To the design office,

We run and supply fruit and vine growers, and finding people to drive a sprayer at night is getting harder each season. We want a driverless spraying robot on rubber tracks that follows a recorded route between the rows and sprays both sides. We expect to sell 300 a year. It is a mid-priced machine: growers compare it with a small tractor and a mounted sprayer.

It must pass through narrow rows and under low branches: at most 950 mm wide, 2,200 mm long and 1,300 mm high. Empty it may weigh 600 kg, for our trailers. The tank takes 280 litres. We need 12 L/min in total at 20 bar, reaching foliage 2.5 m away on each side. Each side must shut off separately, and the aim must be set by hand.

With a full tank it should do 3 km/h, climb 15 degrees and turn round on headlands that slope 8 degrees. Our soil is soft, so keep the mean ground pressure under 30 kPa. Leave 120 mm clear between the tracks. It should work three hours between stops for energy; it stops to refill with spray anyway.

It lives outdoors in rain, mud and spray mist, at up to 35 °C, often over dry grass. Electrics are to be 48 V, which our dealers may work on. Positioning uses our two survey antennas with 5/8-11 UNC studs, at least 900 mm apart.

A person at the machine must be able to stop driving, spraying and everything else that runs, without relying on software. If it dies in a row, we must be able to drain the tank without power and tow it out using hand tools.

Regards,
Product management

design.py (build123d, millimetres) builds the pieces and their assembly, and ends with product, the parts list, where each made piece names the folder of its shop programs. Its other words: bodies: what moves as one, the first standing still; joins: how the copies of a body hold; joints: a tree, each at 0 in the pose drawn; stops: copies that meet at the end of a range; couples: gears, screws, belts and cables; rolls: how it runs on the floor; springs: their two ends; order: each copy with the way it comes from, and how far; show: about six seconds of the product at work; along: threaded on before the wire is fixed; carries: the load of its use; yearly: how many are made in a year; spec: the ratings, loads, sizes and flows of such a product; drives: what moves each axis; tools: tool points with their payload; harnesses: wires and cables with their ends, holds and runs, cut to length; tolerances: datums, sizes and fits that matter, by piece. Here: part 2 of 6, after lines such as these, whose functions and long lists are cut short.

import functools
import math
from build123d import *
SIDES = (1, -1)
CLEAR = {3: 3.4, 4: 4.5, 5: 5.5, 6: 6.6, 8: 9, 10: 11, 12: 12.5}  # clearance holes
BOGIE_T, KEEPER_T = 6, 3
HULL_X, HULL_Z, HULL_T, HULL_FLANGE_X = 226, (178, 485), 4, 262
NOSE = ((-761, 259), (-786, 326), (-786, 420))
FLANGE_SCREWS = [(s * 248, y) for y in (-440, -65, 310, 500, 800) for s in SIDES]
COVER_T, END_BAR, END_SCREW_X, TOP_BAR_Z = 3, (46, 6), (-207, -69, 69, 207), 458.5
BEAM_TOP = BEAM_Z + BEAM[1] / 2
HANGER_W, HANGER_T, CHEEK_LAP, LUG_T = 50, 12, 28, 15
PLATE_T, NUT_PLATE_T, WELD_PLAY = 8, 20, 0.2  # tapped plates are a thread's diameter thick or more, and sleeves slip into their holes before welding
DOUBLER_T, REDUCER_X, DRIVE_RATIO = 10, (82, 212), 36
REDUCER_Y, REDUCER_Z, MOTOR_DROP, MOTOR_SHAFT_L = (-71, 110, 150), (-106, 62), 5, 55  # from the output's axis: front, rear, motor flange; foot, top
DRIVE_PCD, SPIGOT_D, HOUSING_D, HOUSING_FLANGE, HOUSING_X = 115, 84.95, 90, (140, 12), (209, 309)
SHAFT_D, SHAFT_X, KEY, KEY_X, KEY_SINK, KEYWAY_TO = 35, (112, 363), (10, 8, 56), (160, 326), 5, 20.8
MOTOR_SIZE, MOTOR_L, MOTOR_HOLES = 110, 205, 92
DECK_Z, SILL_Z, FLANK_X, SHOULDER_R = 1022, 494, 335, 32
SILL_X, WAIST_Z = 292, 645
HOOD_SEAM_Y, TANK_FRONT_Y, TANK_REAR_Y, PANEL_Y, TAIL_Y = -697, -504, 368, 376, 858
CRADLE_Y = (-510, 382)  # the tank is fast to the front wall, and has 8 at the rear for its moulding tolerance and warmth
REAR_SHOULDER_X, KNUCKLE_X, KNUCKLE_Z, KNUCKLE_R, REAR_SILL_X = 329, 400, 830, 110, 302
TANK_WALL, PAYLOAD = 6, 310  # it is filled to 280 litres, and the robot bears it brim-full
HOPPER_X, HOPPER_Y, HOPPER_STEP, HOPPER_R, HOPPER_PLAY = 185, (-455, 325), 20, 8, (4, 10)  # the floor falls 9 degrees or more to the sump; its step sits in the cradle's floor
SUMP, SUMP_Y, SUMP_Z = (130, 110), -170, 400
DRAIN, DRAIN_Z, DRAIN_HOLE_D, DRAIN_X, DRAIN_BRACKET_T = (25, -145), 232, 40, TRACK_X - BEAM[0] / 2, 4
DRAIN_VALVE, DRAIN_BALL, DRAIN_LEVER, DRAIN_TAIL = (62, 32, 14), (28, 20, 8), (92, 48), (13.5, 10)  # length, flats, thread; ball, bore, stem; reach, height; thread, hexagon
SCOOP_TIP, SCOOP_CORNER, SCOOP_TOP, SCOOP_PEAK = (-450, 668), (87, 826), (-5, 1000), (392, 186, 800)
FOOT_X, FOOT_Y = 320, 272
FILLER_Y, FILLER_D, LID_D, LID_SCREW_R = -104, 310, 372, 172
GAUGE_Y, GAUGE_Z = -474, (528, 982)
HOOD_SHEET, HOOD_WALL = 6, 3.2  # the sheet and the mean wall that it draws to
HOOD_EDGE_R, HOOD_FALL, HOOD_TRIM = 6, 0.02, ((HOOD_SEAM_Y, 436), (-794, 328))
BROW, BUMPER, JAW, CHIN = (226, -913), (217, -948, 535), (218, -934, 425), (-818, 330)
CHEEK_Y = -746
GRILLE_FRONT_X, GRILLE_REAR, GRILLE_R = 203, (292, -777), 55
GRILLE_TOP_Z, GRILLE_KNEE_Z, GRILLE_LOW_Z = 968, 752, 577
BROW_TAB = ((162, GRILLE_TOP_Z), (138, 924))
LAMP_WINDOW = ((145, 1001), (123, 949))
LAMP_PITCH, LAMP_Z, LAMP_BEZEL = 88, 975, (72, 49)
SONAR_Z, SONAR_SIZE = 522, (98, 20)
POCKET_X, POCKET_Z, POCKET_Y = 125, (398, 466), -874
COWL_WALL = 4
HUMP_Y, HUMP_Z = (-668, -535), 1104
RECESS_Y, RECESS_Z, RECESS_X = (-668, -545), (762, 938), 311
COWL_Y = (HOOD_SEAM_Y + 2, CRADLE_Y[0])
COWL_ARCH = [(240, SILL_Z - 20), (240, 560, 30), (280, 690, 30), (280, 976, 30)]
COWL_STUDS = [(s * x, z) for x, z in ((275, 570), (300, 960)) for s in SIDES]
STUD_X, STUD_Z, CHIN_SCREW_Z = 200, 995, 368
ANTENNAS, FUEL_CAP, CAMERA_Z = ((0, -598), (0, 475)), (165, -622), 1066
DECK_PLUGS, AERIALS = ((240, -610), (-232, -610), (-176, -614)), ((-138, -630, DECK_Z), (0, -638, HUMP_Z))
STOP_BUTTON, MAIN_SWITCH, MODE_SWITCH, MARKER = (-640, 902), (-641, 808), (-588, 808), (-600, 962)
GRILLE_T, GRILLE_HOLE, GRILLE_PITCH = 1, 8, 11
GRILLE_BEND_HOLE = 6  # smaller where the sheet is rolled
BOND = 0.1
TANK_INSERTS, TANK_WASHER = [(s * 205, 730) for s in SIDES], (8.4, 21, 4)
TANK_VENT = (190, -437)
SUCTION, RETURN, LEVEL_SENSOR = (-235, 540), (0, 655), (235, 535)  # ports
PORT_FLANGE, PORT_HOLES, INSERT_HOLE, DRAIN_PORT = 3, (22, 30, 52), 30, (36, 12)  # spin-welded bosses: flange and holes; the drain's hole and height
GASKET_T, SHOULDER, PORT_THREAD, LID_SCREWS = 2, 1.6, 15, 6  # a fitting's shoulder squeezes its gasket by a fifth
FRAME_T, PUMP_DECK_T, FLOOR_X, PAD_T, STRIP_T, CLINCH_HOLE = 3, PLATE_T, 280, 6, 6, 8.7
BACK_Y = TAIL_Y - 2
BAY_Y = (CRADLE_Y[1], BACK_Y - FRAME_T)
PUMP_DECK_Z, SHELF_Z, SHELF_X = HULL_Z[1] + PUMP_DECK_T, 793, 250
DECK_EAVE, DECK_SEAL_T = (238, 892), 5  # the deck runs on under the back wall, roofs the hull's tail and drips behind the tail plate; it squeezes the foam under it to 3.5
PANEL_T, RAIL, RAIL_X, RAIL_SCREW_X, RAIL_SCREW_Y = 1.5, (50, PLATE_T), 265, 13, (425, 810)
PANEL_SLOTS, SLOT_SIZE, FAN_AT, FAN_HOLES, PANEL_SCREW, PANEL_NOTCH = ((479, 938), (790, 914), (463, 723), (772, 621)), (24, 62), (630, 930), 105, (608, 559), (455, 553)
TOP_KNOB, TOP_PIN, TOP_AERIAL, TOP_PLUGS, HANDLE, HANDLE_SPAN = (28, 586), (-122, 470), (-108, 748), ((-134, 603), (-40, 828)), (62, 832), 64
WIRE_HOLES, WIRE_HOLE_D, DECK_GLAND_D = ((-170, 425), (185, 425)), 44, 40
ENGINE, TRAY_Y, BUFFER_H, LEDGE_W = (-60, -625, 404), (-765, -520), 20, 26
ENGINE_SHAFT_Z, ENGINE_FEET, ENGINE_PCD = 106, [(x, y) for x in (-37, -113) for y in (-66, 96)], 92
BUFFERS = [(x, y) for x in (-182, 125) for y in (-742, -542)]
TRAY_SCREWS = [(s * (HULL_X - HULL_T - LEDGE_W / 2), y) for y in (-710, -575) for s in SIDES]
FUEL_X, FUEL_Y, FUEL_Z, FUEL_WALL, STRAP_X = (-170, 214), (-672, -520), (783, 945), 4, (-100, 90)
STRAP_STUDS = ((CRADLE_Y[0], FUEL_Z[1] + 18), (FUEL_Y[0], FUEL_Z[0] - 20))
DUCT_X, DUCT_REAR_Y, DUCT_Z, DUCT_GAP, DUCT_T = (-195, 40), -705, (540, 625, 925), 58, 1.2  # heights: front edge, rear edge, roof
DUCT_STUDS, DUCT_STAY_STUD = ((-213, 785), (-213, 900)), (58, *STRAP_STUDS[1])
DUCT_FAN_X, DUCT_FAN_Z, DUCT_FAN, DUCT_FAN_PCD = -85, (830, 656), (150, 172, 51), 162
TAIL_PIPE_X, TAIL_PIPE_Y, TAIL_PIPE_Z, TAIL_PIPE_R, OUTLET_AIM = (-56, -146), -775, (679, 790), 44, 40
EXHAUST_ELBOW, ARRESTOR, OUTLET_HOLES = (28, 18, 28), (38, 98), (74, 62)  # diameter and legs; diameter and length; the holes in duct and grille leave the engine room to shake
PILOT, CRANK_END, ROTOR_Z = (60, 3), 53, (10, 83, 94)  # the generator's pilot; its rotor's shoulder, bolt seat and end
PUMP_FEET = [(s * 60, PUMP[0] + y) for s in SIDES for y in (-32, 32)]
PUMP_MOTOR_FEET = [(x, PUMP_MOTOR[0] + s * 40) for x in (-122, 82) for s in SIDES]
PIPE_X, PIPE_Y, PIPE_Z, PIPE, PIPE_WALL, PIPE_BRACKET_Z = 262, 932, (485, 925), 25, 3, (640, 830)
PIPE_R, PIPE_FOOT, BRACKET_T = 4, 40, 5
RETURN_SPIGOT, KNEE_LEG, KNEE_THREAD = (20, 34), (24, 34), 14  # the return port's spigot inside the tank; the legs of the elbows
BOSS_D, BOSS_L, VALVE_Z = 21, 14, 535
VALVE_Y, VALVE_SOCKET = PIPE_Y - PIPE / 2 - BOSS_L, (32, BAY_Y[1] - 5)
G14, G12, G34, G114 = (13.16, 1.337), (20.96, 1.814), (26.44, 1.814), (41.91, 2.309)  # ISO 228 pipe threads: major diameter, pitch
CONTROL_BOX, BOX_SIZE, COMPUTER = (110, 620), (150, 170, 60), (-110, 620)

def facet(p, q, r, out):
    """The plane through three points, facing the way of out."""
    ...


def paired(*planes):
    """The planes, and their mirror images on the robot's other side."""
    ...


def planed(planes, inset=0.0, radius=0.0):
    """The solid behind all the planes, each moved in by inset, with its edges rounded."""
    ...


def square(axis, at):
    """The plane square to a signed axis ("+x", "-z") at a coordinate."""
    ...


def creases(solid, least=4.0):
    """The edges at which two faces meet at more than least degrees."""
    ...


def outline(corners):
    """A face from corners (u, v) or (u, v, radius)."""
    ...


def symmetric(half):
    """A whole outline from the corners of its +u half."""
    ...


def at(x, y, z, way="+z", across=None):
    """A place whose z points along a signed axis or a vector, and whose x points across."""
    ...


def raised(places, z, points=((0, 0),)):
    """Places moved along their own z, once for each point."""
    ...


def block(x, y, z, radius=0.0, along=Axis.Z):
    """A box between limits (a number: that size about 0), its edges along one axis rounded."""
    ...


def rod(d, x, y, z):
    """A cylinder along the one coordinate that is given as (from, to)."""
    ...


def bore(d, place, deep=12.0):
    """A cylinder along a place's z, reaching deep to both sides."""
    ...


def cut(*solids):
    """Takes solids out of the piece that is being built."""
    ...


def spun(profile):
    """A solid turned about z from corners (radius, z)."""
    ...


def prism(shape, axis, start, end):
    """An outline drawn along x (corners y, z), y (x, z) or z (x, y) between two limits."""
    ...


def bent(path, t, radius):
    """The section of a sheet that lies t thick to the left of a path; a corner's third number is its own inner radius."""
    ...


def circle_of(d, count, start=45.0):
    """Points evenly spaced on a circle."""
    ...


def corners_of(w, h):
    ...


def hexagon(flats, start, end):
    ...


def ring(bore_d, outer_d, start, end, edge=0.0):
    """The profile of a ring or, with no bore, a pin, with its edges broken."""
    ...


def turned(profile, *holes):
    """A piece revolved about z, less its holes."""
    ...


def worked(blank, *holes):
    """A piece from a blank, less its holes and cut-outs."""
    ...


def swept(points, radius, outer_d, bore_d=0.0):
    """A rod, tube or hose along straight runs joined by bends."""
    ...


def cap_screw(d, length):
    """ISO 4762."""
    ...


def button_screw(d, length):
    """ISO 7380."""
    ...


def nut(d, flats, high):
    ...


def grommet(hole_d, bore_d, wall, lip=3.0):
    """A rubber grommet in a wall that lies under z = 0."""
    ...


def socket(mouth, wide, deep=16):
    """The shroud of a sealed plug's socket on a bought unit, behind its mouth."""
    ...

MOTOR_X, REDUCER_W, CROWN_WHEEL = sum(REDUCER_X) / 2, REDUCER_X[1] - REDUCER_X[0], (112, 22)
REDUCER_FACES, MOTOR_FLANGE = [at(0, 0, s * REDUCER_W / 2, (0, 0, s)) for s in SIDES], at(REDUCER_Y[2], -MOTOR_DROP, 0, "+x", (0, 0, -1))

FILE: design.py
def make_reducer_case():
    """Both sides have the output flange, so one unit serves left and right; the helical stages lie between motor and bevel wheel."""
    front, rear, flange = REDUCER_Y
    with BuildPart() as case:
        add([block((front, rear), REDUCER_Z, REDUCER_W, 14), MOTOR_FLANGE * block(MOTOR_SIZE + 2, MOTOR_SIZE + 2, (rear - flange, 0), 5)])
        cut(*[block((front, front + 3), (-80, 40), (z - 3, z + 3)) for z in range(-42, 43, 14)])  # cooling grooves
        cut(bore(50.2, Pos(), REDUCER_W), bore(CROWN_WHEEL[0] + 1, Pos(), CROWN_WHEEL[1] / 2 + 0.1), bore(36.2, MOTOR_FLANGE, MOTOR_SHAFT_L + 40), bore(95.05, MOTOR_FLANGE, 4))
        cut(*[bore(SPIGOT_D + 0.05, face, 4) for face in REDUCER_FACES], *[bore(10, face * Pos(*p), 18) for face in REDUCER_FACES for p in circle_of(DRIVE_PCD, 4)])
        cut(*[bore(8, MOTOR_FLANGE * Pos(*p), 14) for p in corners_of(MOTOR_HOLES, MOTOR_HOLES)])
    return case.part


def make_reducer_output():
    wheel = ring(48, CROWN_WHEEL[0], MOTOR_X - CROWN_WHEEL[1] / 2, MOTOR_X + CROWN_WHEEL[1] / 2)
    return worked(spun(ring(SHAFT_D + 0.02, 50, *REDUCER_X, 1)) + spun(wheel), block((0, KEYWAY_TO), KEY[0] + 0.06, REDUCER_X))


def make_reducer_input():
    """The keyed quill for the motor's shaft; z = 0 is the motor's flange."""
    end = CROWN_WHEEL[0] / 2 + 0.6 - REDUCER_Y[2]
    return turned([(0, end), (18, end), (18, -5), (9.51, -5), (9.51, -MOTOR_SHAFT_L), (0, -MOTOR_SHAFT_L)], block((0, 12.3), 6, (-MOTOR_SHAFT_L, -5)))


def make_track_motor_stator():
    with BuildPart() as motor:
        add(block(MOTOR_SIZE, MOTOR_SIZE, (0, 10), 4))
        add(prism(symmetric([(22, -55), (55, -22), (55, 22), (22, 55)]), "z", 10, MOTOR_L))
        add([rod(95, 0, 0, (-3, 0)), block(40, (50, 78), (MOTOR_L - 60, MOTOR_L - 10), 4)])  # pilot, terminal box
        cut(rod(20.1, 0, 0, (-3, MOTOR_L)), rod(61, 0, 0, (24, MOTOR_L - 24)), *[rod(CLEAR[8], *p, (0, 10)) for p in corners_of(MOTOR_HOLES, MOTOR_HOLES)])
    return motor.part


def make_track_motor_rotor():
    with BuildPart() as rotor:
        add(spun([(0, -MOTOR_SHAFT_L), (9.5, -MOTOR_SHAFT_L), (9.5, -4), (10, -4), (10, 24.1), (30, 24.1), (30, MOTOR_L - 24.1), (10, MOTOR_L - 24.1), (10, MOTOR_L - 1), (7, MOTOR_L - 1), (7, MOTOR_L + 60), (0, MOTOR_L + 60)]))
        add(block((0, 12), 6, (-50, -10)))  # key
    return rotor.part


def make_track_motor_brake():
    return turned(ring(14.4, 103, MOTOR_L, MOTOR_L + 43, 1.5))


def make_track_motor_encoder():
    return turned([(7.2, MOTOR_L + 43), (32, MOTOR_L + 43), (32, MOTOR_L + 70, 4), (0, MOTOR_L + 70), (0, MOTOR_L + 62), (7.2, MOTOR_L + 62)])


# Body: tank, cowl and hood

def tank_sill():
    """The tank's lower side, which leans in toward the track."""
    return facet((REAR_SILL_X, TANK_REAR_Y, SILL_Z), (SILL_X, TANK_FRONT_Y, SILL_Z), (KNUCKLE_X, TANK_REAR_Y, KNUCKLE_Z), (1, 0, 0))


def on_plane(plane, point, axis):
    """The place on a plane that is reached from a point along an axis, its z pointing out."""
    way = square("+" + axis, 0).z_dir
    return at(*(Vector(point) + way * ((plane.origin - Vector(point)).dot(plane.z_dir) / way.dot(plane.z_dir))), plane.z_dir)


def hopper(inset):
    """The tank's floor, which hangs through the cradle into the hull."""
    rim, (front, rear), (wide, long) = SILL_Z - HOPPER_STEP, HOPPER_Y, SUMP
    ramps = [facet((0, y, rim), (1, y, rim), (0, SUMP_Y + s * long / 2, SUMP_Z), (0, 0, -1)) for y, s in ((front, -1), (rear, 1))]
    sides = paired(square("+x", HOPPER_X), facet((HOPPER_X, 0, rim), (HOPPER_X, 1, rim), (wide / 2, 0, SUMP_Z), (0, 0, -1)))
    return planed([*ramps, *sides, square("-y", front), square("+y", rear), square("-z", SUMP_Z), square("+z", WAIST_Z)], inset, 12 - inset)


@functools.cache
def tank_body(inset):
    """The tank's outer form, or with inset its room."""
    upper = facet((REAR_SHOULDER_X, 0, DECK_Z), (REAR_SHOULDER_X, 1, DECK_Z), (KNUCKLE_X, 0, KNUCKLE_Z), (1, 0, 0))
    scoop = planed([square("-x", FLANK_X), square("+x", 480), square("-y", -600), square("+z", 1100),
                    facet((FLANK_X, *SCOOP_TIP), (FLANK_X, *SCOOP_CORNER), SCOOP_PEAK, (-1, 0, 0)),
                    facet((FLANK_X, *SCOOP_TOP), (FLANK_X, *SCOOP_CORNER), SCOOP_PEAK, (-1, 0, 0))], -inset, 14 + inset)
    foot = planed([*paired(facet((FOOT_X, 0, SILL_Z), (FOOT_X, 1, SILL_Z), (FOOT_X + 4, 0, WAIST_Z), (1, 0, 0)), Plane(origin=(FOOT_X, FOOT_Y, 0), z_dir=(1, -1.2, 0))),
                   square("+y", TANK_REAR_Y - 1), square("-z", SILL_Z + 1), square("+z", WAIST_Z)], inset, 12 - inset)
    with BuildPart() as tank:
        add(planed([*paired(upper, tank_sill()), square("+z", DECK_Z), square("-z", SILL_Z), square("-y", TANK_FRONT_Y), square("+y", TANK_REAR_Y)], inset))
        fillet([e for e in tank.edges() if e.length > 800 and abs(e.center().Z - KNUCKLE_Z) < 30], KNUCKLE_R - inset)
        add([scoop, scoop.mirror(Plane.YZ)], mode=Mode.SUBTRACT)
        lengthwise = lambda: [e for e in creases(tank.part) if TANK_FRONT_Y + 10 < e.center().Y < TANK_REAR_Y - 10]
        fillet([e for e in lengthwise() if SILL_Z + 10 < e.center().Z < DECK_Z - 10], 16 - inset)
        fillet(lengthwise(), 19 - inset)
        fillet(creases(tank.part), 12 - inset)
        add([foot, hopper(inset)])
        fillet([e for e in creases(tank.part) if abs(e.center().X) < HOPPER_X + 1 and e.center().Y < HOPPER_Y[1] + 1], HOPPER_R + inset)
    return tank.part


def hump_front():
    return Plane(origin=(0, HUMP_Y[0], DECK_Z), z_dir=(0, -1, 0.08))


@functools.cache
def cowl_body(inset):
    """The cowl between hood and tank, with the antenna's hump and the switch recess."""
    front, rear = COWL_Y
    hump = planed([*paired(facet((52, 0, HUMP_Z), (52, 1, HUMP_Z), (106, 0, DECK_Z), (1, 0, 0))), square("+z", HUMP_Z), square("-z", DECK_Z - 60),
                   hump_front(), Plane(origin=(0, HUMP_Y[1], DECK_Z), z_dir=(0, 1, 0.08))], inset, 16 - inset)
    recess = planed([square("-x", RECESS_X), square("+x", 400),
                     Plane(origin=(FLANK_X, RECESS_Y[0], 0), z_dir=(-0.1, -1, 0)), Plane(origin=(FLANK_X, RECESS_Y[1], 0), z_dir=(-0.1, 1, 0)),
                     Plane(origin=(FLANK_X, 0, RECESS_Z[0]), z_dir=(-0.3, 0, -1)), Plane(origin=(FLANK_X, 0, RECESS_Z[1]), z_dir=(-0.1, 0, 1))], -inset, 8 + inset)
    with BuildPart() as cowl:
        add(planed([*paired(square("+x", FLANK_X), facet((SILL_X, 0, SILL_Z), (SILL_X, 1, SILL_Z), (FLANK_X, 0, WAIST_Z), (1, 0, 0))),
                    square("+z", DECK_Z), square("-z", SILL_Z), square("-y", front), square("+y", rear)], inset))
        for level, radius in ((WAIST_Z, 200), (DECK_Z, SHOULDER_R), (SILL_Z, 14)):
            fillet([e for e in cowl.edges().filter_by(Axis.Y) if abs(e.center().Z - level) < 8], radius - inset)
        fillet(creases(cowl.part), 6 - inset)
        add(hump)
        fillet(creases(cowl.part), 14 + inset)
        add(recess, mode=Mode.SUBTRACT)
        fillet(creases(cowl.part), 7 - inset)
    return cowl.part


def nose_plane():
    """The hood's front, which leans back a little."""
    return facet((0, BROW[1], DECK_Z), (1, BROW[1], DECK_Z), (0, *BUMPER[1:]), (0, -1, 0))


def chin_plane():
    return facet(JAW, (0, *JAW[1:]), (0, *CHIN), (0, -1, 0))


def grille_frame():
    """The plane square to the hood's front at the height of the grille's knee; its v runs backward."""
    front = nose_plane()
    y = BROW[1] + (BUMPER[1] - BROW[1]) * (DECK_Z - GRILLE_KNEE_Z) / (DECK_Z - BUMPER[2])
    return Plane(origin=(0, y, GRILLE_KNEE_Z), x_dir=(1, 0, 0), z_dir=Vector(1, 0, 0).cross(-front.z_dir))


def grille_wing():
    """The angle in radians by which the grille's wings fold back."""
    return math.atan2(GRILLE_REAR[1] - grille_frame().origin.Y, GRILLE_REAR[0] - GRILLE_FRONT_X)


@functools.cache
def hood_core():
    """The hood's facets, one edge radius under its skin; they run on past the seam."""
    inset = HOOD_EDGE_R
    flank = Plane(origin=(FLANK_X, HOOD_SEAM_Y, 0), z_dir=(1, -0.06, 0))
    sill = Plane(origin=(SILL_X, HOOD_SEAM_Y, SILL_Z), z_dir=(1, -0.06, -(FLANK_X - SILL_X) / (WAIST_Z - SILL_Z)))
    cheek = facet((*BROW, DECK_Z), BUMPER, (FLANK_X - 3, CHEEK_Y, 900), (1, 0, 0))
    frame, wing = grille_frame(), grille_wing()
    knee = (*GRILLE_REAR, GRILLE_KNEE_Z)
    corner = (GRILLE_FRONT_X - inset * math.tan(wing / 2) - 0.3 / math.tan(wing), inset - 0.3, GRILLE_R - inset)
    with BuildPart() as scallop:
        add(planed([Plane(origin=knee, z_dir=(-0.55, 0.83, 0)), facet(knee, (196, -941, GRILLE_LOW_Z - 4), (332, -750, GRILLE_KNEE_Z - 12), (0, 1, -1)),
                    facet((*GRILLE_REAR, GRILLE_TOP_Z - 2), (GRILLE_FRONT_X, -917, GRILLE_TOP_Z + 2), (GRILLE_REAR[0] + 30, GRILLE_REAR[1], GRILLE_TOP_Z + 18), (0, 0, 1)),
                    square("-x", 100), square("+x", 450), square("-y", -1050)], -inset))
        with BuildSketch(frame):
            add(outline([(0, corner[1]), corner, (corner[0] + 500 * math.cos(wing), corner[1] + 500 * math.sin(wing)), (0, 600)]))
        extrude(amount=900, both=True, mode=Mode.SUBTRACT)
    pocket = planed([square("+y", POCKET_Y), square("-y", -1000), *paired(Plane(origin=(POCKET_X, JAW[1], 0), z_dir=(1, 0.7, 0))),
                     Plane(origin=(0, JAW[1], POCKET_Z[1]), z_dir=(0, 0.06, 1)), Plane(origin=(0, JAW[1], POCKET_Z[0]), z_dir=(0, 0.06, -1))], -inset, 14 + inset)
    with BuildPart() as hood:
        add(planed([*paired(flank, sill, cheek), nose_plane(), facet(BUMPER, JAW, (0, *JAW[1:]), (0, -1, 0)), chin_plane(),
                    Plane(origin=(0, *CHIN), z_dir=(0, -0.06, -1)), Plane(origin=(0, HOOD_SEAM_Y, DECK_Z), z_dir=(0, -HOOD_FALL, 1)), square("+y", HOOD_SEAM_Y + 60)], inset, 20 - inset))
        add([scallop.part, scallop.part.mirror(Plane.YZ), pocket], mode=Mode.SUBTRACT)
    return hood.solid()


def hood_body(inset):
    """The hood's outer form, or with inset the forming tool."""
    return hood_core().offset_3d(None, HOOD_EDGE_R - inset, kind=Kind.ARC)


def gauge_places():
    """The sight tube's lower and upper port."""
    return [on_plane(tank_sill(), (0, GAUGE_Y, GAUGE_Z[0]), "x"), at(FLANK_X, GAUGE_Y, GAUGE_Z[1], "+x", (0, -1, 0))]


def insert_places():
    return [at(x, y, z, way) for y, way in ((TANK_FRONT_Y, "-y"), (TANK_REAR_Y, "+y")) for x, z in TANK_INSERTS]


def rear_ports():
    """Level sensor, return and suction: each screws into a welded boss from the pump's bay."""
    return [at(x, TANK_REAR_Y, z, "+y") for x, z in (LEVEL_SENSOR, RETURN, SUCTION)]


def tank_holes():
    return [*[(p, 13.5) for p in gauge_places()], (Pos(*TANK_VENT, DECK_Z), 21.5), *zip(rear_ports(), PORT_HOLES), (at(*DRAIN, SUMP_Z, "-z"), DRAIN_PORT[0]),
            *[(p, INSERT_HOLE) for p in insert_places()], *[(Pos(x, FILLER_Y + y, DECK_Z), CLEAR[5]) for x, y in circle_of(2 * LID_SCREW_R, LID_SCREWS)]]


def make_tank():
    with BuildPart() as tank:
        add(tank_body(0))
        cut(tank_body(TANK_WALL))
        cut(bore(FILLER_D, Pos(0, FILLER_Y, DECK_Z)), *[bore(d, place) for place, d in tank_holes()])
    return tank.part


def camera_place():
    return on_plane(hump_front(), (0, 0, CAMERA_Z), "y")


def cowl_holes():
    """Place and diameter; the switches take the 22.3 to 22.7 hole of IEC 60947-5-1."""
    return [(Pos(*ANTENNAS[0], HUMP_Z), 16.5), (camera_place(), 16.5), *[(Pos(*p, DECK_Z), 20) for p in DECK_PLUGS], *[(Pos(*p), 8) for p in AERIALS],
            *[(at(RECESS_X, *p, "+x"), 22.5) for p in (STOP_BUTTON, MAIN_SWITCH, MODE_SWITCH)], (at(-FLANK_X, *STOP_BUTTON, "-x"), 22.5), (at(FLANK_X, *MARKER, "+x"), 16.5),
            *[(at(x, COWL_Y[1], z, "+y"), 9) for x, z in COWL_STUDS], *[(at(x, COWL_Y[0], z, "-y"), 22) for x, z in COWL_STUDS],  # room for the plastic to grow, and ways for the socket
            *[(at(s * STUD_X, COWL_Y[0], STUD_Z, "-y"), 14) for s in SIDES]]


def neck_square(play):
    """The rounded square that keeps the filler neck from turning."""
    half = 28 - play
    return outline(symmetric([(half, -half, half - 6), (half, half, half - 6)]))


def make_cowl():
    with BuildPart() as cowl:
        add(cowl_body(0))
        cut(cowl_body(COWL_WALL))
        cut(prism(symmetric(COWL_ARCH), "y", COWL_Y[0] - 1, COWL_Y[1] + 1), Pos(*FUEL_CAP, DECK_Z) * prism(neck_square(0), "z", -5, 5), *[bore(d, place, 7) for place, d in cowl_holes()])
    return cowl.part


def hood_windows():
    """The grille's, lamps' and sonar's openings as seen from the front, in x and z."""
    grille = [(186, GRILLE_LOW_Z, 25), (GRILLE_FRONT_X + 12, GRILLE_LOW_Z + 38), (GRILLE_REAR[0] - 7, GRILLE_KNEE_Z - 5, 120), (GRILLE_REAR[0] - 11, GRILLE_TOP_Z - 5, 30), (BROW_TAB[0][0], GRILLE_TOP_Z - 2, 8), (*BROW_TAB[1], 10)]
    sonar = [(SONAR_SIZE[0] / 2, SONAR_Z + s * SONAR_SIZE[1] / 2, SONAR_SIZE[1] / 2 - 1) for s in SIDES]
    return [outline(symmetric(half)) for half in (grille, [(*c, 4) for c in LAMP_WINDOW], sonar)]


def chin_place():
    return on_plane(chin_plane(), (0, 0, CHIN_SCREW_Z), "y")


def scanner_place():
    return at(0, POCKET_Y, sum(POCKET_Z) / 2, "-y")


def hood_trim():
    """The plane along which the hood is trimmed to clear hull and tracks."""
    return facet((0, *HOOD_TRIM[0]), (1, *HOOD_TRIM[0]), (0, *HOOD_TRIM[1]), (0, 1, 0))


def make_hood():
    with BuildPart() as hood:
        add(hood_body(0))
        cut(hood_body(HOOD_WALL))
        split(bisect_by=square("+y", HOOD_SEAM_Y), keep=Keep.BOTTOM)
        split(bisect_by=hood_trim(), keep=Keep.BOTTOM)
        cut(*[prism(window, "y", -1000, CHEEK_Y) for window in hood_windows()], bore(CLEAR[6], chin_place()), bore(16.5, scanner_place()))
    return hood.part


def grille_panels():
    """The grille's front and one wing, each with its outline and hole centres in (across, up), and the holes in the bend between them."""
    wing, radius = grille_wing(), GRILLE_R - HOOD_WALL - BOND
    edge = GRILLE_FRONT_X - (HOOD_WALL + BOND + radius) * math.tan(wing / 2)
    low, top, notch = GRILLE_LOW_Z - GRILLE_KNEE_Z - 14, GRILLE_TOP_Z - GRILLE_KNEE_Z + 14, BROW_TAB[1][1] - GRILLE_KNEE_Z + 12
    front = symmetric([(edge, low), (edge, top), (156, top), (134, notch)])
    side = [(0, low), (148, -20), (148, top), (0, top)]
    rise = GRILLE_PITCH * math.sin(math.pi / 3)
    grid = [(GRILLE_PITCH * (i + j % 2 / 2), low + 18 + j * rise) for j in range(int((top - low - 30) / rise) + 1) for i in range(-17, 18)]
    web = GRILLE_HOLE / 2 + GRILLE_T
    flat = [(u, v) for u, v in grid if abs(u) < edge - web and (v < notch - 12 or abs(u) > 164)]
    folded = [(u, v) for u, v in grid if web < u < 135 and v > low + 18 + u * (-20 - low) / 148]
    return edge, (front, flat), (side, folded), [(math.degrees(u / radius), v) for u, v in grid if web < u < wing * radius - web]


def exhaust_outlet():
    """The corner of the tail pipe's elbow: z points out, and y down."""
    aim = math.radians(OUTLET_AIM)
    return at(TAIL_PIPE_X[1], TAIL_PIPE_Y, TAIL_PIPE_Z[1], (-math.cos(aim), -math.sin(aim), 0))


def exhaust_through(plane):
    """The place where the outlet's axis passes a plane."""
    return at(*Axis(exhaust_outlet()).intersect(plane), plane.z_dir)


def make_grille():
    wing, radius, skin = grille_wing(), GRILLE_R - HOOD_WALL - BOND, HOOD_WALL + BOND
    edge, front, side, curved = grille_panels()
    sheet = lambda corners, holes: prism(Face(outline(corners).outer_wire(), [Wire.make_circle(GRILLE_HOLE / 2, Plane((*p, 0))) for p in holes]), "y", 0, GRILLE_T)
    bend = Axis((edge, skin + radius, 0), (0, 0, 1))
    section = Plane.YZ.offset(edge) * outline([(skin, side[0][0][1]), (skin + GRILLE_T, side[0][0][1]), (skin + GRILLE_T, side[0][3][1]), (skin, side[0][3][1])])
    corner = Solid.revolve(section, math.degrees(wing), bend).cut(*[rod(GRILLE_BEND_HOLE, edge, (0, 2 * skin), v).rotate(bend, angle) for angle, v in curved])
    folded = Pos(bend.position) * Rot(0, 0, math.degrees(wing)) * Pos(0, -radius)
    left = grille_frame().location * folded
    x, y, z = exhaust_through(paired(Plane(left * Rot(90, 0, 0)))[1]).position
    u, _, v = (left.inverse() * Pos(-x, y, z)).position
    right = sheet(side[0], [p for p in side[1] if math.dist(p, (u, v)) > OUTLET_HOLES[1] / 2 + GRILLE_HOLE]) - rod(OUTLET_HOLES[1], u, (-skin, skin), v)
    parts = [corner, folded * sheet(*side), *[part.mirror(Plane.YZ) for part in (corner, folded * right)]]
    return worked((Pos(0, skin) * sheet(*front)).fuse(*parts, glue=True))


def lamp_place():
    return on_plane(nose_plane(), (0, 0, LAMP_Z), "y")


def make_lamp_plate():
    (wide, top), (narrow, low) = LAMP_WINDOW
    return worked(prism(symmetric([(wide + 12, top - LAMP_Z - 0.5, 2), (narrow + 8, low - LAMP_Z - 9, 4)]), "z", -5, 0), *[bore(36, Pos(k * LAMP_PITCH, 0)) for k in (-1, 0, 1)])


def make_hood_bracket():
    """It carries both ball studs, and backs the roof where forming leaves it thinnest."""
    y, roof, half = HOOD_SEAM_Y - 6, DECK_Z - HOOD_WALL - BOND, STUD_X + 25
    path = [(y, STUD_Z - 12), (y, roof - 6 * HOOD_FALL), (y - 94, roof - 100 * HOOD_FALL)]
    return worked(prism(bent(path, FRAME_T, FRAME_T), "x", -half, half), *[bore(CLINCH_HOLE, at(s * STUD_X, y, STUD_Z, "+y")) for s in SIDES])


def make_hood_stay():
    inside = chin_place() * Pos(0, 0, -HOOD_WALL)
    tip, knee = ((inside * Pos(0, v)).position for v in (16, -32))
    y = NOSE[1][0] - COVER_T
    return worked(prism(bent([(tip.Y, tip.Z), (knee.Y, knee.Z), (y, knee.Z), (y, knee.Z + 40)], FRAME_T, FRAME_T), "x", -30, 30), bore(CLINCH_HOLE, inside))


# Body frame, a weldment, and the rear housing's panels

FRONT_WALL = [(FLOOR_X, HULL_Z[1] - 1), (FLOOR_X, 505), (FLANK_X - 7, WAIST_Z + 10), (FLANK_X - 7, DECK_Z - 6, 28)]
REAR_WALL = [(FLOOR_X, HULL_Z[1]), (FLOOR_X, 505), (REAR_SILL_X + 2, 520), (KNUCKLE_X - 5, KNUCKLE_Z, KNUCKLE_R), (REAR_SHOULDER_X - 4, DECK_Z - 4, SHOULDER_R)]


def hopper_seat(z):
    """The opening that holds the tank sideways; with the tank lifted out it lays motors, drivers and fuses open."""
    return block(2 * (HOPPER_X + HOPPER_PLAY[0]), (HOPPER_Y[0] - HOPPER_PLAY[0], HOPPER_Y[1] + HOPPER_PLAY[1]), (z - 1, z + 8), 14)


def make_tank_cradle():
    front, rear = CRADLE_Y
    with BuildPart() as cradle:
        add(prism(bent([(front, DECK_Z), (front, HULL_Z[1]), (rear, HULL_Z[1]), (rear, DECK_Z)], FRAME_T, FRAME_T), "x", -KNUCKLE_X, KNUCKLE_X))
        add(prism(symmetric(FRONT_WALL), "y", front - 1, 0) + prism(symmetric([FRONT_WALL[0], *REAR_WALL[1:]]), "y", 0, rear + 1), mode=Mode.INTERSECT)
        cut(*[bore(CLEAR[8], Pos(*p, HULL_Z[1])) for p in FLANGE_SCREWS[:6]], *[bore(14, p, 20) for p in insert_places()], hopper_seat(HULL_Z[1]),
            *[bore(6, at(x, front, z, "+y")) for x, z in (*COWL_STUDS, *DUCT_STUDS, *[(x, STRAP_STUDS[0][1]) for x in STRAP_X])],
            *[bore(66, at(x, rear, z, "+y")) for x, z in (SUCTION, RETURN, LEVEL_SENSOR)], block(380, (rear - 9, rear + 9), (SHELF_Z + 40, 960), 30, Axis.Y))
    return cradle.part


def make_tank_pad():
    """The tank rests on it over the hull's walls, and so seals the hull."""
    return worked(block(2 * FLOOR_X - 12, (TANK_FRONT_Y + 10, TANK_REAR_Y - 10), (0, PAD_T), 10), hopper_seat(0), *[bore(18, Pos(*p)) for p in FLANGE_SCREWS[:6]])


GUARD_SCREWS = [(148, y) for y in (500, 690)]


def make_pump_deck():
    plan = symmetric([(FLOOR_X, BAY_Y[0]), (FLOOR_X, BACK_Y), (DECK_EAVE[0], BACK_Y, 2), (*DECK_EAVE, 6)])
    return worked(prism(plan, "z", -PUMP_DECK_T, 0), *[bore(CLEAR[8], Pos(*p)) for p in FLANGE_SCREWS[6:]], *[bore(8, Pos(*p)) for p in PUMP_FEET + PUMP_MOTOR_FEET],
                  *[bore(6, Pos(*p)) for p in GUARD_SCREWS], *[bore(DECK_GLAND_D + 0.5, Pos(*p)) for p in WIRE_HOLES])


PIPE_SCREWS = [(s * (PIPE_X - PIPE_FOOT), z + v) for s in SIDES for z in PIPE_BRACKET_Z for v in (-12, 12)]


def make_back_wall():
    hole = lambda d, x, z: bore(d, at(x, BACK_Y, z, "+y"))
    return worked(prism(symmetric([(FLOOR_X, PUMP_DECK_Z), *REAR_WALL[1:]]), "y", BAY_Y[1], BACK_Y), *[hole(d, s * PIPE_X, VALVE_Z + z) for s in SIDES for d, z in ((26, 0), (16, VALVE_SOCKET[0]))], *[hole(CLEAR[6], *p) for p in PIPE_SCREWS],
                  *[block(260, (BACK_Y - 9, BACK_Y + 9), (z, z + 10), 4, Axis.Y) for z in range(600, 760, 26)])  # air outlets


def make_pipe_pad():
    return worked(block(44, (0, STRIP_T), (PIPE_BRACKET_Z[0] - 26, PIPE_BRACKET_Z[1] + 26), 4, Axis.Y), *[bore(6, at(0, 0, z, "+y")) for _, z in PIPE_SCREWS[:4]])


def make_top_rail():
    return worked(block(RAIL[0], BAY_Y, (-RAIL[1], 0)), *[bore(6, Pos(s * RAIL_SCREW_X, y)) for s in SIDES for y in RAIL_SCREW_Y])


def ears(centre, dx, dy):
    """The two fixing holes of a bought unit."""
    return [(centre[0] + s * dx, centre[1] + s * dy) for s in SIDES]


SHELF_SCREWS = ears(CONTROL_BOX, 85, 0) + ears(COMPUTER, 85, 0)


def make_control_shelf():
    path = [(SHELF_X, SHELF_Z - 25), (SHELF_X, SHELF_Z), (-SHELF_X, SHELF_Z), (-SHELF_X, SHELF_Z - 25)]
    return worked(prism(bent(path, FRAME_T, FRAME_T), "y", *BAY_Y), *[bore(WIRE_HOLE_D, Pos(*p, SHELF_Z)) for p in WIRE_HOLES], *[bore(CLEAR[5], Pos(*p, SHELF_Z)) for p in SHELF_SCREWS])


def make_shelf_strip():
    return worked(block(420, 20, (-STRIP_T, 0), 4), *[bore(5, Pos(x, 0)) for x, _ in SHELF_SCREWS])

def panel_place(y, z, side=1):
    """A place on the outside of a side panel."""
    x, level = (REAR_SHOULDER_X, DECK_Z) if z > KNUCKLE_Z else (REAR_SILL_X, SILL_Z)
    return on_plane(facet((side * x, 0, level), (side * x, 1, level), (side * KNUCKLE_X, 0, KNUCKLE_Z), (side, 0, 0)), (0, y, z), "x")


def make_panel_bracket():
    inside = panel_place(0, PANEL_SCREW[1]) * Pos(0, 0, -PANEL_T)
    tip, foot = (inside * Pos(0, 16)).position, on_plane(Plane(inside), (0, 0, PUMP_DECK_Z), "x").position
    return worked(prism(bent([(FLOOR_X - 26, PUMP_DECK_Z), (foot.X, PUMP_DECK_Z), (tip.X, tip.Z)], STRIP_T, STRIP_T), "y", -25, 25), bore(6, inside))


def make_left_side_panel():
    path = [(REAR_SILL_X, SILL_Z), (KNUCKLE_X, KNUCKLE_Z, KNUCKLE_R - PANEL_T), (REAR_SHOULDER_X, DECK_Z, 19), (RAIL_X + 0.4, DECK_Z)]
    fan = panel_place(*FAN_AT)
    with BuildPart() as panel:
        add(prism(bent(path, PANEL_T, 0), "y", PANEL_Y, TAIL_Y))
        cut(*[panel_place(*p) * block(*SLOT_SIZE, 10, 2) for p in PANEL_SLOTS], panel_place(*PANEL_NOTCH) * block((-100, 0), (-100, 0), 10),
            bore(108, fan), *[bore(CLEAR[5], fan * Pos(*p)) for p in corners_of(FAN_HOLES, FAN_HOLES)],
            bore(CLEAR[6], panel_place(*PANEL_SCREW)), *[bore(CLEAR[6], Pos(RAIL_X + RAIL_SCREW_X, y, DECK_Z)) for y in RAIL_SCREW_Y])
    return panel.part


def make_right_side_panel():
    return worked(mirror(make_left_side_panel(), Plane.YZ))


def make_panel_pull():
    """A finger cup that snaps into a side panel's slot."""
    wide, high = (size - 0.4 for size in SLOT_SIZE)
    catch = -PANEL_T - 0.1
    with BuildPart() as pull:
        add([block(wide + 4, high + 4, (0, 1.2), 3), block(wide, high, (-12, 0), 2)])
        add(prism(symmetric([(wide / 2 + 0.7, catch), (wide / 2, catch - 4)]), "y", -8, 8))
        cut(block(wide - 2.4, high - 2.4, (-10.8, 1.2), 1))
    return pull.part


def make_top_cover():
    holes = [(16.5, ANTENNAS[1]), (20, TOP_KNOB), (8, TOP_PIN), (16.5, TOP_AERIAL), *[(20, p) for p in TOP_PLUGS], *[(CLEAR[5], p) for p in ears(HANDLE, HANDLE_SPAN / 2, 0)],
             *[(CLEAR[6], (s * (RAIL_X - RAIL_SCREW_X), y)) for s in SIDES for y in RAIL_SCREW_Y]]
    return worked(block(2 * RAIL_X - 0.8, (PANEL_Y, TAIL_Y), (-PANEL_T, 0)), *[bore(d, Pos(*p)) for d, p in holes])


def make_cooling_fan():
    with BuildPart() as fan:
        add(block(120, 120, (-25, 0), 6))
        cut(rod(114, 0, 0, (-25, 0)), *[rod(3.8, *p, (-25, 0)) for p in corners_of(FAN_HOLES, FAN_HOLES)])
        add([rod(44, 0, 0, (-25, -3)), block(118, 5, (-25, -22)), block(5, 118, (-25, -22)), block((59, 74), 16, (-22, -6), 3, Axis.X)])  # hub, struts, socket
        add([Rot(0, 0, 360 * k / 7) * Pos(37, 0, -12) * Rot(30, 0, 0) * block(36, 24, 1.5) for k in range(7)])
    return fan.part


def make_fan_guard():
    with BuildPart() as guard:
        with BuildSketch():
            Circle(57)
            for turn in (45, -45):
                SlotCenterToCenter(FAN_HOLES * math.sqrt(2), 10, rotation=turn)
            with Locations(*corners_of(FAN_HOLES, FAN_HOLES)):
                Circle(CLEAR[5] / 2, mode=Mode.SUBTRACT)
            for v in range(-48, 49, 8):
                with Locations((0, v)):
                    Rectangle(2 * math.sqrt(52 ** 2 - v ** 2), 3, mode=Mode.SUBTRACT)
        extrude(amount=1)
    return guard.part


# Fittings on the body: z = 0 is the outside of the wall

def lid_holes(d):
    return [bore(d, Pos(*p)) for p in circle_of(2 * LID_SCREW_R, LID_SCREWS)]


def make_lid_gasket():
    """Foam, 3 thick; the ring squeezes it to 2."""
    return turned(ring(FILLER_D, LID_D - 8, 0, 3), *lid_holes(5.2))


def make_lid_ring():
    r = FILLER_D / 2 - 0.5
    return turned([(140, -14), (r, -14), (r, 2), (LID_D / 2 - 4, 2), (LID_D / 2 - 4, 5), (150, 5), (150, -11), (140, -11)], *lid_holes(CLEAR[5]))


def make_tank_lid():
    r = LID_D / 2
    with BuildPart() as lid:
        add(spun([(0, -7), (150, -7), (150, 5), (160, 5), (160, 9), (r - 3, 9), (r - 3, 2), (r, 2), (r, 13, 3), (150, 17), (0, 26)]))
        add(Pos(25, 30) * spun([(0, 12), (80, 12), (72, 46, 8), (0, 52)]))  # breather
        add(prism([(-r + 12, 11), (-r + 12, 29, 5), (-120, 32), (-20, 47), (20, 47), (20, 11)], "x", -52, 52))  # grip
        add(Pos(-112, -32) * spun([(0, 12), (42, 12), (42, 34, 5), (0, 38)]))  # filling cap
        add(Pos(92, -62) * spun([(0, 12), (17, 12), (15, 36, 3), (0, 36)]))  # boss beside the grip
        cut(spun([(0, -8), (100, -8), (100, 13), (0, 20)]), *[block((x, x + 26), (-r, 22 - r), (17, 24)) for x in (-46, 20)], block((46, 60), (-100, -56), (27, 33)))
    return lid.part


def make_basket_strainer():
    return turned([(0, -180), (115, -180), (139, -11), (148, -11), (148, -9), (137, -9), (113, -178), (0, -178)], *[block(2 * math.sqrt(100 ** 2 - v ** 2), (v - 2, v + 2), (-181, -177)) for v in range(-84, 85, 14)])


def antenna(stem_d, stem_h):
    """A survey antenna on a stem with a 5/8-11 UNC stud."""
    return turned([(0, -16), (7.94, -16), (7.94, 0), (stem_d / 2, 0), (stem_d / 2, stem_h), (36, stem_h), (38, stem_h + 12), (67, stem_h + 22), (67, stem_h + 29, 3), (42, stem_h + 44, 60), (0, stem_h + 46)])


def make_front_antenna():
    return antenna(54, 6)


def make_rear_antenna():
    return antenna(26, 34)


def make_radio_aerial():
    return turned([(0, -16), (8, -16), (8, 0), (24, 0), (24, 8), (9, 12), (9, 30), (28, 30), (28, 46, 4), (0, 46)])


def make_panel_nut():
    return nut(16, 22, 5)


def make_antenna_nut():
    return nut(15.88, 24, 9)


def plug_stem(hole_d):
    """A rubber stem, tight in its hole, with a bead that springs out behind the wall."""
    r = hole_d / 2
    return [(0, -9), (r - 0.4, -9), (r + 0.8, -5.4), (r + 0.3, -4.6), (r + 0.3, 0)]


def make_deck_plug():
    return turned([*plug_stem(20), (21, 0), (21, 9, 3), (0, 10)])


def make_deck_vent():
    return turned([*plug_stem(20), (36, 0), (36, 12, 3), (28, 13), (28, 20, 3), (0, 21)])


def make_breather_plug():
    return turned([*plug_stem(8), (7, 0), (7, 4), (9.5, 5), (9.5, 17, 4), (0, 17)])


def make_camera():
    return turned([(0, -22), (8, -22), (8, 0), (13, 0), (13, 4, 1.5), (6, 4), (5, 2.5), (0, 3)])


def make_tank_vent():
    return turned([(0, 36), (5, 36), (5, -PORT_THREAD), (G12[0] / 2, -PORT_THREAD), (G12[0] / 2, SHOULDER), (21, SHOULDER), (21, 8), (19, 9), (19, 46, 4), (0, 46)], rod(4, 0, (0, 20), 32))


def make_level_sensor():
    with BuildPart() as sensor:
        add([rod(G14[0], 0, 0, (-PORT_THREAD, SHOULDER)), hexagon(22, SHOULDER, 14), rod(20, 0, 0, (14, 34)), rod(12, 0, 0, (34, 45))])
    return sensor.part


def make_scanner_base():
    with BuildPart() as base:
        add([block(52, (4, 27), (8, 58), 6, Axis.Y), block(30, (-13, 13), (0, 9)), rod(16, 0, 0, (-16, 0))])
    return base.part


def make_scanner_head():
    return worked(rod(48, 0, (-28, 4), 34))


def make_sonar():
    w, h = SONAR_SIZE
    with BuildPart() as sonar:
        add([block(w - 0.1, h - 0.1, (-9, 0.5), h / 2 - 1), block(w + 10, h + 8, (-30, -9), 4)])
    return sonar.part


def make_head_lamp():
    return turned([(0, -30), (17.95, -30), (17.95, 0), (22, 0), (22, 1.2), (16, 1.2), (6, -9), (5, -4, 2), (0, -3)])


def make_lamp_bezel():
    with BuildPart() as bezel:
        add(spun([(22, 0), (LAMP_BEZEL[0] / 2, 0), (LAMP_BEZEL[0] / 2, 3, 1), (31, 3), (22, 1.2)]))
        add(block(LAMP_PITCH, LAMP_BEZEL[1], 10), mode=Mode.INTERSECT)
    return bezel.part


def make_marker_lamp():
    with BuildPart() as lamp:
        add([block(98, 30, (0, 7), 8), rod(16, 0, 0, (-12, 0))])
        cut(block((-30, 40), 13, (4, 7), 5))
    return lamp.part


def make_marker_lens():
    return worked(block((-30, 40), 13, (4, 8), 5))


def make_switch_body():
    """A 22 mm operator with its contact blocks."""
    with BuildPart() as switch:
        add([spun([(0, -16), (11, -16), (11, 0), (14.5, 0), (14.5, 9), (13, 11), (0, 11)]), block(15, 15, (-45, -16), 2)])
        cut(rod(18.2, 0, 0, (3, 11)))
    return switch.part


def make_switch_nut():
    return nut(22, 27, 6)


def make_stop_button():
    return turned([(0, 8), (9, 8), (9, 20), (20, 22), (20, 35, 5), (0, 39)])


def make_switch_handle():
    with BuildPart() as handle:
        add([rod(18, 0, 0, (3.1, 14)), block(6, 24, (14, 28), 2)])
    return handle.part


def make_cover_handle():
    half = HANDLE_SPAN / 2
    return worked(prism(symmetric([(half - 8, 7, 3), (half - 8, 0), (half + 9, 0), (half + 7, 14, 4)]), "y", -7, 7), *[rod(5, s * half, 0, (0, 12)) for s in SIDES])


def make_gauge_elbow():
    with BuildPart() as elbow:
        add([rod(G14[0], 0, 0, (-PORT_THREAD, SHOULDER)), hexagon(19, SHOULDER, 4), block(15, 15, (4, 21), 3), rod(9.6, 0, (7, 26), 12)])
        cut(rod(6, 0, 0, (-PORT_THREAD, 15)), rod(5, 0, (0, 26), 12))
    return elbow.part


def make_sight_tube():
    low, top = gauge_places()
    start, on, end = (low * Pos(0, 9, 12)).position, (low * Pos(0, 10, 12)).position, (top * Pos(0, 9, 12)).position
    return swept([start, start + (on - start) * ((end.X - start.X) / (on - start).X), end], 200, 13, 9)


def weld_boss(d, start, end, hole):
    """A polyethylene boss that is spun into the wall until its flange fuses with it."""
    return worked(rod(d, 0, 0, (start, end)) + rod(d + 13, 0, 0, (0, PORT_FLANGE)), hole)


def make_tank_insert():
    return weld_boss(INSERT_HOLE, -24, PORT_FLANGE, rod(8, 0, 0, (-18, PORT_FLANGE)))


def make_small_port():
    return weld_boss(PORT_HOLES[0], -PORT_THREAD, PORT_FLANGE, bore(G14[0], Pos(), 20))


def make_medium_port():
    root, tip = RETURN_SPIGOT
    return worked(weld_boss(PORT_HOLES[1], -root, PORT_FLANGE, bore(G12[0], Pos(), PORT_THREAD)) + rod(G34[0], 0, 0, (-tip, -root)), bore(13, Pos(), tip))


def make_large_port():
    return weld_boss(PORT_HOLES[2], -PORT_THREAD, PORT_FLANGE, bore(G114[0], Pos(), 20))


def make_drain_port():
    return weld_boss(DRAIN_PORT[0], -TANK_WALL, DRAIN_PORT[1], bore(G34[0], Pos(), 20))


DRAIN_MOUTHS = [at(s * DRAIN_VALVE[0] / 2, 0, 0, (s, 0, 0)) for s in SIDES]


def make_drain_valve():
    """Along x, about its ball."""
    (long, flats, deep), (ball, way, stem) = DRAIN_VALVE, DRAIN_BALL
    with BuildPart() as valve:
        add([rod(ball + 6, (deep - long / 2, long / 2 - deep), 0, 0), rod(stem + 7, 0, 0, (0, 32)), *[mouth * hexagon(flats, -deep - 1, 0) for mouth in DRAIN_MOUTHS]])
        Sphere(ball / 2 + 0.15, mode=Mode.SUBTRACT)
        cut(rod(way, (-long, long), 0, 0), rod(stem + 0.2, 0, 0, (0, 32)), *[bore(G34[0], mouth, deep) for mouth in DRAIN_MOUTHS])
    return valve.part


def make_drain_lever():
    """With its stem and ball, shut."""
    (ball, way, stem), (reach, high) = DRAIN_BALL, DRAIN_LEVER
    with BuildPart() as lever:
        Sphere(ball / 2)
        add([rod(stem, 0, 0, (0, 42)), hexagon(13, 35, 40), prism(bent([(-9, 32.3), (12, 32.3), (26, high - 3), (reach, high - 3)], 3, 3), "x", -8, 8)])
        cut(rod(way, 0, (-ball, ball), 0))
    return lever.part


def make_drain_tail():
    deep, high = DRAIN_TAIL
    with BuildPart() as tail:
        add([rod(G34[0], 0, 0, (-deep, 0)), hexagon(32, 0, high), barb(Pos(0, 0, high), 19)])
        cut(bore(15, Pos(), 40))
    return tail.part


def make_drain_cap():
    return turned([(9.5, 4), (12, 4), (12, 28, 2), (0, 28), (0, 26), (9.5, 26)])


def make_drain_hose():
    (x, y), root = DRAIN, DRAIN_TAIL[1] + 1
    return swept([(x, y, SUMP_Z - DRAIN_PORT[1] - root), (x, y, DRAIN_Z), (DRAIN_BRACKET_T + root - DRAIN_X, y, DRAIN_Z)], 100, 27, 19)


def make_drain_bracket():
    """Welded to the beam's inner wall; the valve and its tail clamp it between them."""
    half = HANGER_W / 2
    return worked(prism(symmetric([(half, BEAM_TOP - CHEEK_LAP - DRAIN_Z), (half, half, half - 1)]), "x", 0, DRAIN_BRACKET_T), rod(27, (0, DRAIN_BRACKET_T), 0, 0))


def make_drain_grommet():
    return grommet(DRAIN_HOLE_D, 27, HULL_T, 2)


def make_tank_washer():
    return turned(ring(*TANK_WASHER[:2], 0, TANK_WASHER[2]))


def make_tank_pin():
    """ISO 7379. It holds the tank's rear end down, and lets it grow lengthwise."""
    return turned([(0, -13), (4, -13), (4, 0), (5, 0), (5, 20), (8, 20), (8, 27), (0, 27)], hexagon(5, 23, 27))


def make_ball_stud():
    with BuildPart() as stud:
        add([spun([(0, -8), (3, -8), (3, 3), (3.5, 3), (3.5, 14), (4.2, 15), (4.2, 17), (2, 21), (0, 21)]), hexagon(11, 0, 6)])
    return stud.part


# Generating set and fuel tank

def make_tray_ledge():
    return worked(block(LEDGE_W, TRAY_Y, (-PLATE_T, 0)), *[bore(8, Pos(0, y)) for _, y in TRAY_SCREWS[::2]])


def make_engine_tray():
    return worked(block(2 * (HULL_X - HULL_T - 1), TRAY_Y, (-PLATE_T, 0), 6), block(330, (-680, -575), 30, 20),
                  *[bore(8, Pos(*p)) for p in BUFFERS], *[bore(CLEAR[8], Pos(*p)) for p in TRAY_SCREWS])


def engine_place():
    return Pos(*ENGINE) * Rot(0, 0, 180)


def make_engine_plate():
    return worked(block((-199, 142), (-759, -525), (-PLATE_T, 0), 15),
                  *[bore(CLEAR[8], Pos(*p)) for p in BUFFERS], *[bore(8, Pos(ENGINE[0] - x, ENGINE[1] - y)) for x, y in ENGINE_FEET])


def make_engine_mount():
    return turned([(0, -20), (4, -20), (4, 0), (15, 0), (15, BUFFER_H), (4, BUFFER_H), (4, BUFFER_H + 20), (0, BUFFER_H + 20)])


def make_engine():
    """Feet on z = 0, the flange round the shaft on x = 0, the cylinder leaning to +y."""
    z, barrel = ENGINE_SHAFT_Z, at(-65, 0, ENGINE_SHAFT_Z, (0, math.cos(math.radians(25)), math.sin(math.radians(25))))
    with BuildPart() as engine:
        add([prism([(-48, 14), (75, 14), (75, 184, 18), (-54, 184, 18)], "x", -127, -7), block((-127, -23), (-81, 111), (0, 15)), rod(124, (-8, 0), 0, z), rod(PILOT[0], (0, PILOT[1]), 0, z)])  # crankcase, feet, flange
        add([barrel * part for part in (rod(84, 0, 0, (0, 145)), block(100, 92, (143, 171)), block(86, 66, (171, 197), 10), *[block(106, 104, (108 + 8 * k, 110.5 + 8 * k)) for k in range(4)])])
        add([rod(30, -45, 150, (180, 235)), rod(30, -105, 135, (180, 235)), block((-99, -5), (112, 232), (230, 320), 12)])  # exhaust, inlet, silencer
        cut(rod(20.2, (-112, PILOT[1]), 0, z), rod(82, (-90.1, -43.9), 0, z), rod(19, (-20, 0), 150, 275), *[rod(6, (-19, 0), 150 + u, 275) for u, _ in EXHAUST_SCREWS])
        cut(*[rod(CLEAR[8], *p, (0, 15)) for p in ENGINE_FEET], *[rod(8, (-18, 0), u, z + v) for u, v in circle_of(ENGINE_PCD, 4)])
    return engine.part


FUEL_TAIL = at(-160, 95, 228, "-y", (1, 0, 0))
GOVERNOR_SOCKET, MAGNETO_SOCKET = at(-224, 84, 222, "-y"), at(-190, 0, ENGINE_SHAFT_Z + 109)
TERMINAL_BOARD, WINDING_STUDS, ENCODER_SOCKET = at(-12, 92, 53, "+y", (0, 0, 1)), [(k * 24 + 12, 0) for k in (-1, 0, 1)], (-36, 0, 12)


def make_engine_covers():
    z = ENGINE_SHAFT_Z
    with BuildPart() as covers:
        add([rod(190, (-205, -127), 0, z), Pos(0, 0, z) * Rot(25, 0, 0) * block((-205, -127), (0, 165), 130), rod(160, (-250, -205), 0, z), block((-216, -104), (90, 220), (235, 331), 14),
             block((-200, -135), (95, 140), (200, 240)), barb(FUEL_TAIL, 6, 20)])  # fan shroud, starter, air cleaner, carburettor
        add(block((-240, -200), (100, 140), (198, 234), 5, Axis.X))  # actuator of throttle and choke
        add([socket(GOVERNOR_SOCKET, 20, 18), socket(MAGNETO_SOCKET, 20)])
        cut(*[Pos(-250, 0, z) * Rot(30 * k, 0, 0) * block(12, (37, 71), 9) for k in range(12)])
    return covers.part


def make_engine_shaft():
    with BuildPart() as shaft:
        add([rod(20, (-110, CRANK_END), 0, ENGINE_SHAFT_Z), rod(80, (-90, -44), 0, ENGINE_SHAFT_Z), rod(28, (PILOT[1] + 1, ROTOR_Z[0]), 0, ENGINE_SHAFT_Z)])
        add(block((13, CRANK_END), 5, (ENGINE_SHAFT_Z, ENGINE_SHAFT_Z + 12)))  # key
        cut(rod(8, (CRANK_END - 25, CRANK_END), 0, ENGINE_SHAFT_Z))
    return shaft.part


def make_generator_stator():
    """On the engine's flange, along z."""
    with BuildPart() as stator:
        add(spun([(PILOT[0] / 2 + 0.02, 0.5), (PILOT[0] / 2 + 0.5, 0), (85, 0), (85, 105, 6), (9, 105), (9, 96), (38, 96), (38, 8), (PILOT[0] / 2 + 0.02, 8)]))
        cut(*[rod(CLEAR[8], *p, (0, 105)) for p in circle_of(ENGINE_PCD, 4)], *[Rot(0, 0, 20 * k) * block((79, 90), 8, (12, 92)) for k in range(18)])
        add([TERMINAL_BOARD * part for part in (block(94, 24, (-18, 0), 4), *studs(WINDING_STUDS, 0), rod(16, *ENCODER_SOCKET[:2], (0, ENCODER_SOCKET[2])))])
    return stator.part


def make_generator_rotor():
    """A bolt draws it against the crank's shoulder."""
    start, seat, end = ROTOR_Z
    return turned(ring(CLEAR[8], 74, start, end), rod(20, 0, 0, (start, CRANK_END + 2)), block(5, (0, 12.3), (start, CRANK_END + 2)), rod(15, 0, 0, (seat, end)))


def make_rotor_bolt():
    return cap_screw(8, 50)


def duct_front(z):
    """The place on the duct's front, which leans back with the grille."""
    return on_plane(nose_plane().offset(-DUCT_GAP), (DUCT_FAN_X, 0, z), "y")


def duct_edge(z):
    return duct_front(z).position.Y, z


def make_hot_air_duct():
    low, _, top = DUCT_Z
    fans = [duct_front(z) for z in DUCT_FAN_Z]
    return worked(prism(bent([(DUCT_REAR_Y, top), duct_edge(top), duct_edge(low)], DUCT_T, PANEL_T), "x", *DUCT_X),
                  *[bore(DUCT_FAN[0], fan) for fan in fans], *[bore(CLEAR[4], p) for p in raised(fans, 0, circle_of(DUCT_FAN_PCD, 4))])


def make_duct_back():
    """The shield between silencer and fuel tank."""
    return worked(block(DUCT_X, (DUCT_REAR_Y - DUCT_T, DUCT_REAR_Y), (DUCT_Z[1], DUCT_Z[2] - DUCT_T)))


def make_duct_end():
    """It closes the duct on the right, and carries it from the cradle's wall."""
    (low, _, top), x, y = DUCT_Z, DUCT_X[0], CRADLE_Y[0]
    with BuildPart() as wall:
        add(prism(bent([(x, -950), (x, y), (x - 31, y)], PANEL_T, PANEL_T), "z", 400, top))
        add(prism([(y + 5, top), duct_edge(top), duct_edge(low), (-780, 460, 10), (DUCT_REAR_Y, 460, 10), (DUCT_REAR_Y, 700, 20), (-645, 760, 20), (y + 5, 760)], "x", -300, 0), mode=Mode.INTERSECT)
        cut(*[bore(8, at(u, y, z, "+y")) for u, z in DUCT_STUDS], bore(OUTLET_HOLES[0], exhaust_through(square("+x", x))))
    return wall.part


def make_duct_stay():
    """It closes the duct on the left, above the air cleaner, and steadies it from the fuel shelf."""
    top, x, (stud_x, y, z) = DUCT_Z[2], DUCT_X[1], DUCT_STAY_STUD
    with BuildPart() as wall:
        add(prism(bent([(stud_x + 13, y), (x, y), (x, -950)], PANEL_T, PANEL_T), "z", z - 14, top))
        add(prism([(y + 5, z - 14), (y + 5, z + 14), (y - 14, z + 14, 5), (DUCT_REAR_Y, z + 40, 10), (DUCT_REAR_Y, top), duct_edge(top), duct_edge(z - 14)], "x", 0, 300), mode=Mode.INTERSECT)
        cut(bore(8, at(*DUCT_STAY_STUD, "+y")))
    return wall.part


def make_duct_fan():
    bore_d, outer_d, deep = DUCT_FAN
    with BuildPart() as fan:
        add([spun(ring(bore_d, outer_d, 0, deep)), rod(66, 0, 0, (5, deep)), block(bore_d + 8, 6, (deep - 4, deep)), block(6, bore_d + 8, (deep - 4, deep))])  # frame, hub, struts
        add([Rot(0, 0, 72 * k) * Pos(50, 0, deep / 2) * Rot(35, 0, 0) * block(42, 40, 1.5) for k in range(5)])
        cut(*[rod(4, *p, (0, 14)) for p in circle_of(DUCT_FAN_PCD, 4)])
    return fan.part


def make_duct_fan_screw():
    return button_screw(4, 12)


TAIL_PIPE = [*[(x, TAIL_PIPE_Y, TAIL_PIPE_Z[0]) for x in TAIL_PIPE_X], (TAIL_PIPE_X[1], TAIL_PIPE_Y, TAIL_PIPE_Z[1] - EXHAUST_ELBOW[1])]
EXHAUST = at(ENGINE[0] + 5, *TAIL_PIPE[0][1:], "-x")
EXHAUST_SCREWS = [(s * 22, 0) for s in SIDES]


def make_exhaust_flange():
    return worked(prism(symmetric([(0, -21, 18), (42, 0, 9), (0, 21, 18)]), "z", 0, BOGIE_T), bore(22.2, Pos()), *[bore(CLEAR[6], Pos(*p)) for p in EXHAUST_SCREWS])


def make_tail_pipe():
    return swept(TAIL_PIPE, TAIL_PIPE_R, 22, 19)


def make_exhaust_elbow():
    """Its outlet lies along z, and the pipe is welded into its socket along y."""
    d, down, out = EXHAUST_ELBOW
    with BuildPart() as elbow:
        add(swept([(0, down + 6, 0), (0, 0, 0), (0, 0, out)], d / 2 + 1, d, 18))
        cut(rod(22.2, 0, (down, down + 6), 0), rod(G12[0], 0, 0, (out - 13, out)))
    return elbow.part


def make_spark_arrestor():
    """It unscrews for cleaning."""
    d, long = ARRESTOR
    r = d / 2
    with BuildPart() as arrestor:
        add([spun([(0, -12), (G12[0] / 2, -12), (G12[0] / 2, 0), (13, 0), (13, 4), (r, 20), (r, long, 2), (0, long)]), hexagon(d + 1, long - 20, long - 12)])
        cut(spun([(0, -12), (8.5, -12), (8.5, 2), (r - 1, 22), (r - 1, long - 2), (0, long - 2)]), *[rod(10, *p, (long - 2, long)) for p in [(0, 0), *circle_of(23, 6)]])
    return arrestor.part


@functools.cache
def fuel_body(inset):
    """Parted across y, with draft on both halves."""
    y = sum(FUEL_Y) / 2
    sides = [Plane(origin=point, z_dir=(u, s * 0.02, v)) for point, u, v in (((FUEL_X[0], y, 0), -1, 0), ((FUEL_X[1], y, 0), 1, 0)) for s in SIDES]
    return planed([*sides, square("-y", FUEL_Y[0]), square("+y", FUEL_Y[1]), square("-z", FUEL_Z[0]), square("+z", FUEL_Z[1])], inset, 12 - inset)


FUEL_TAP, FUEL_TAP_L, TAP_SOCKET = (100, -630), 48, at(0, -28, 35, "-y")


def make_fuel_tank():
    with BuildPart() as tank:
        add(fuel_body(0))
        cut(fuel_body(FUEL_WALL))
        cut(bore(56, Pos(*FUEL_CAP, FUEL_Z[1])), bore(PORT_HOLES[0], Pos(*FUEL_TAP, FUEL_Z[0])))
    return tank.part
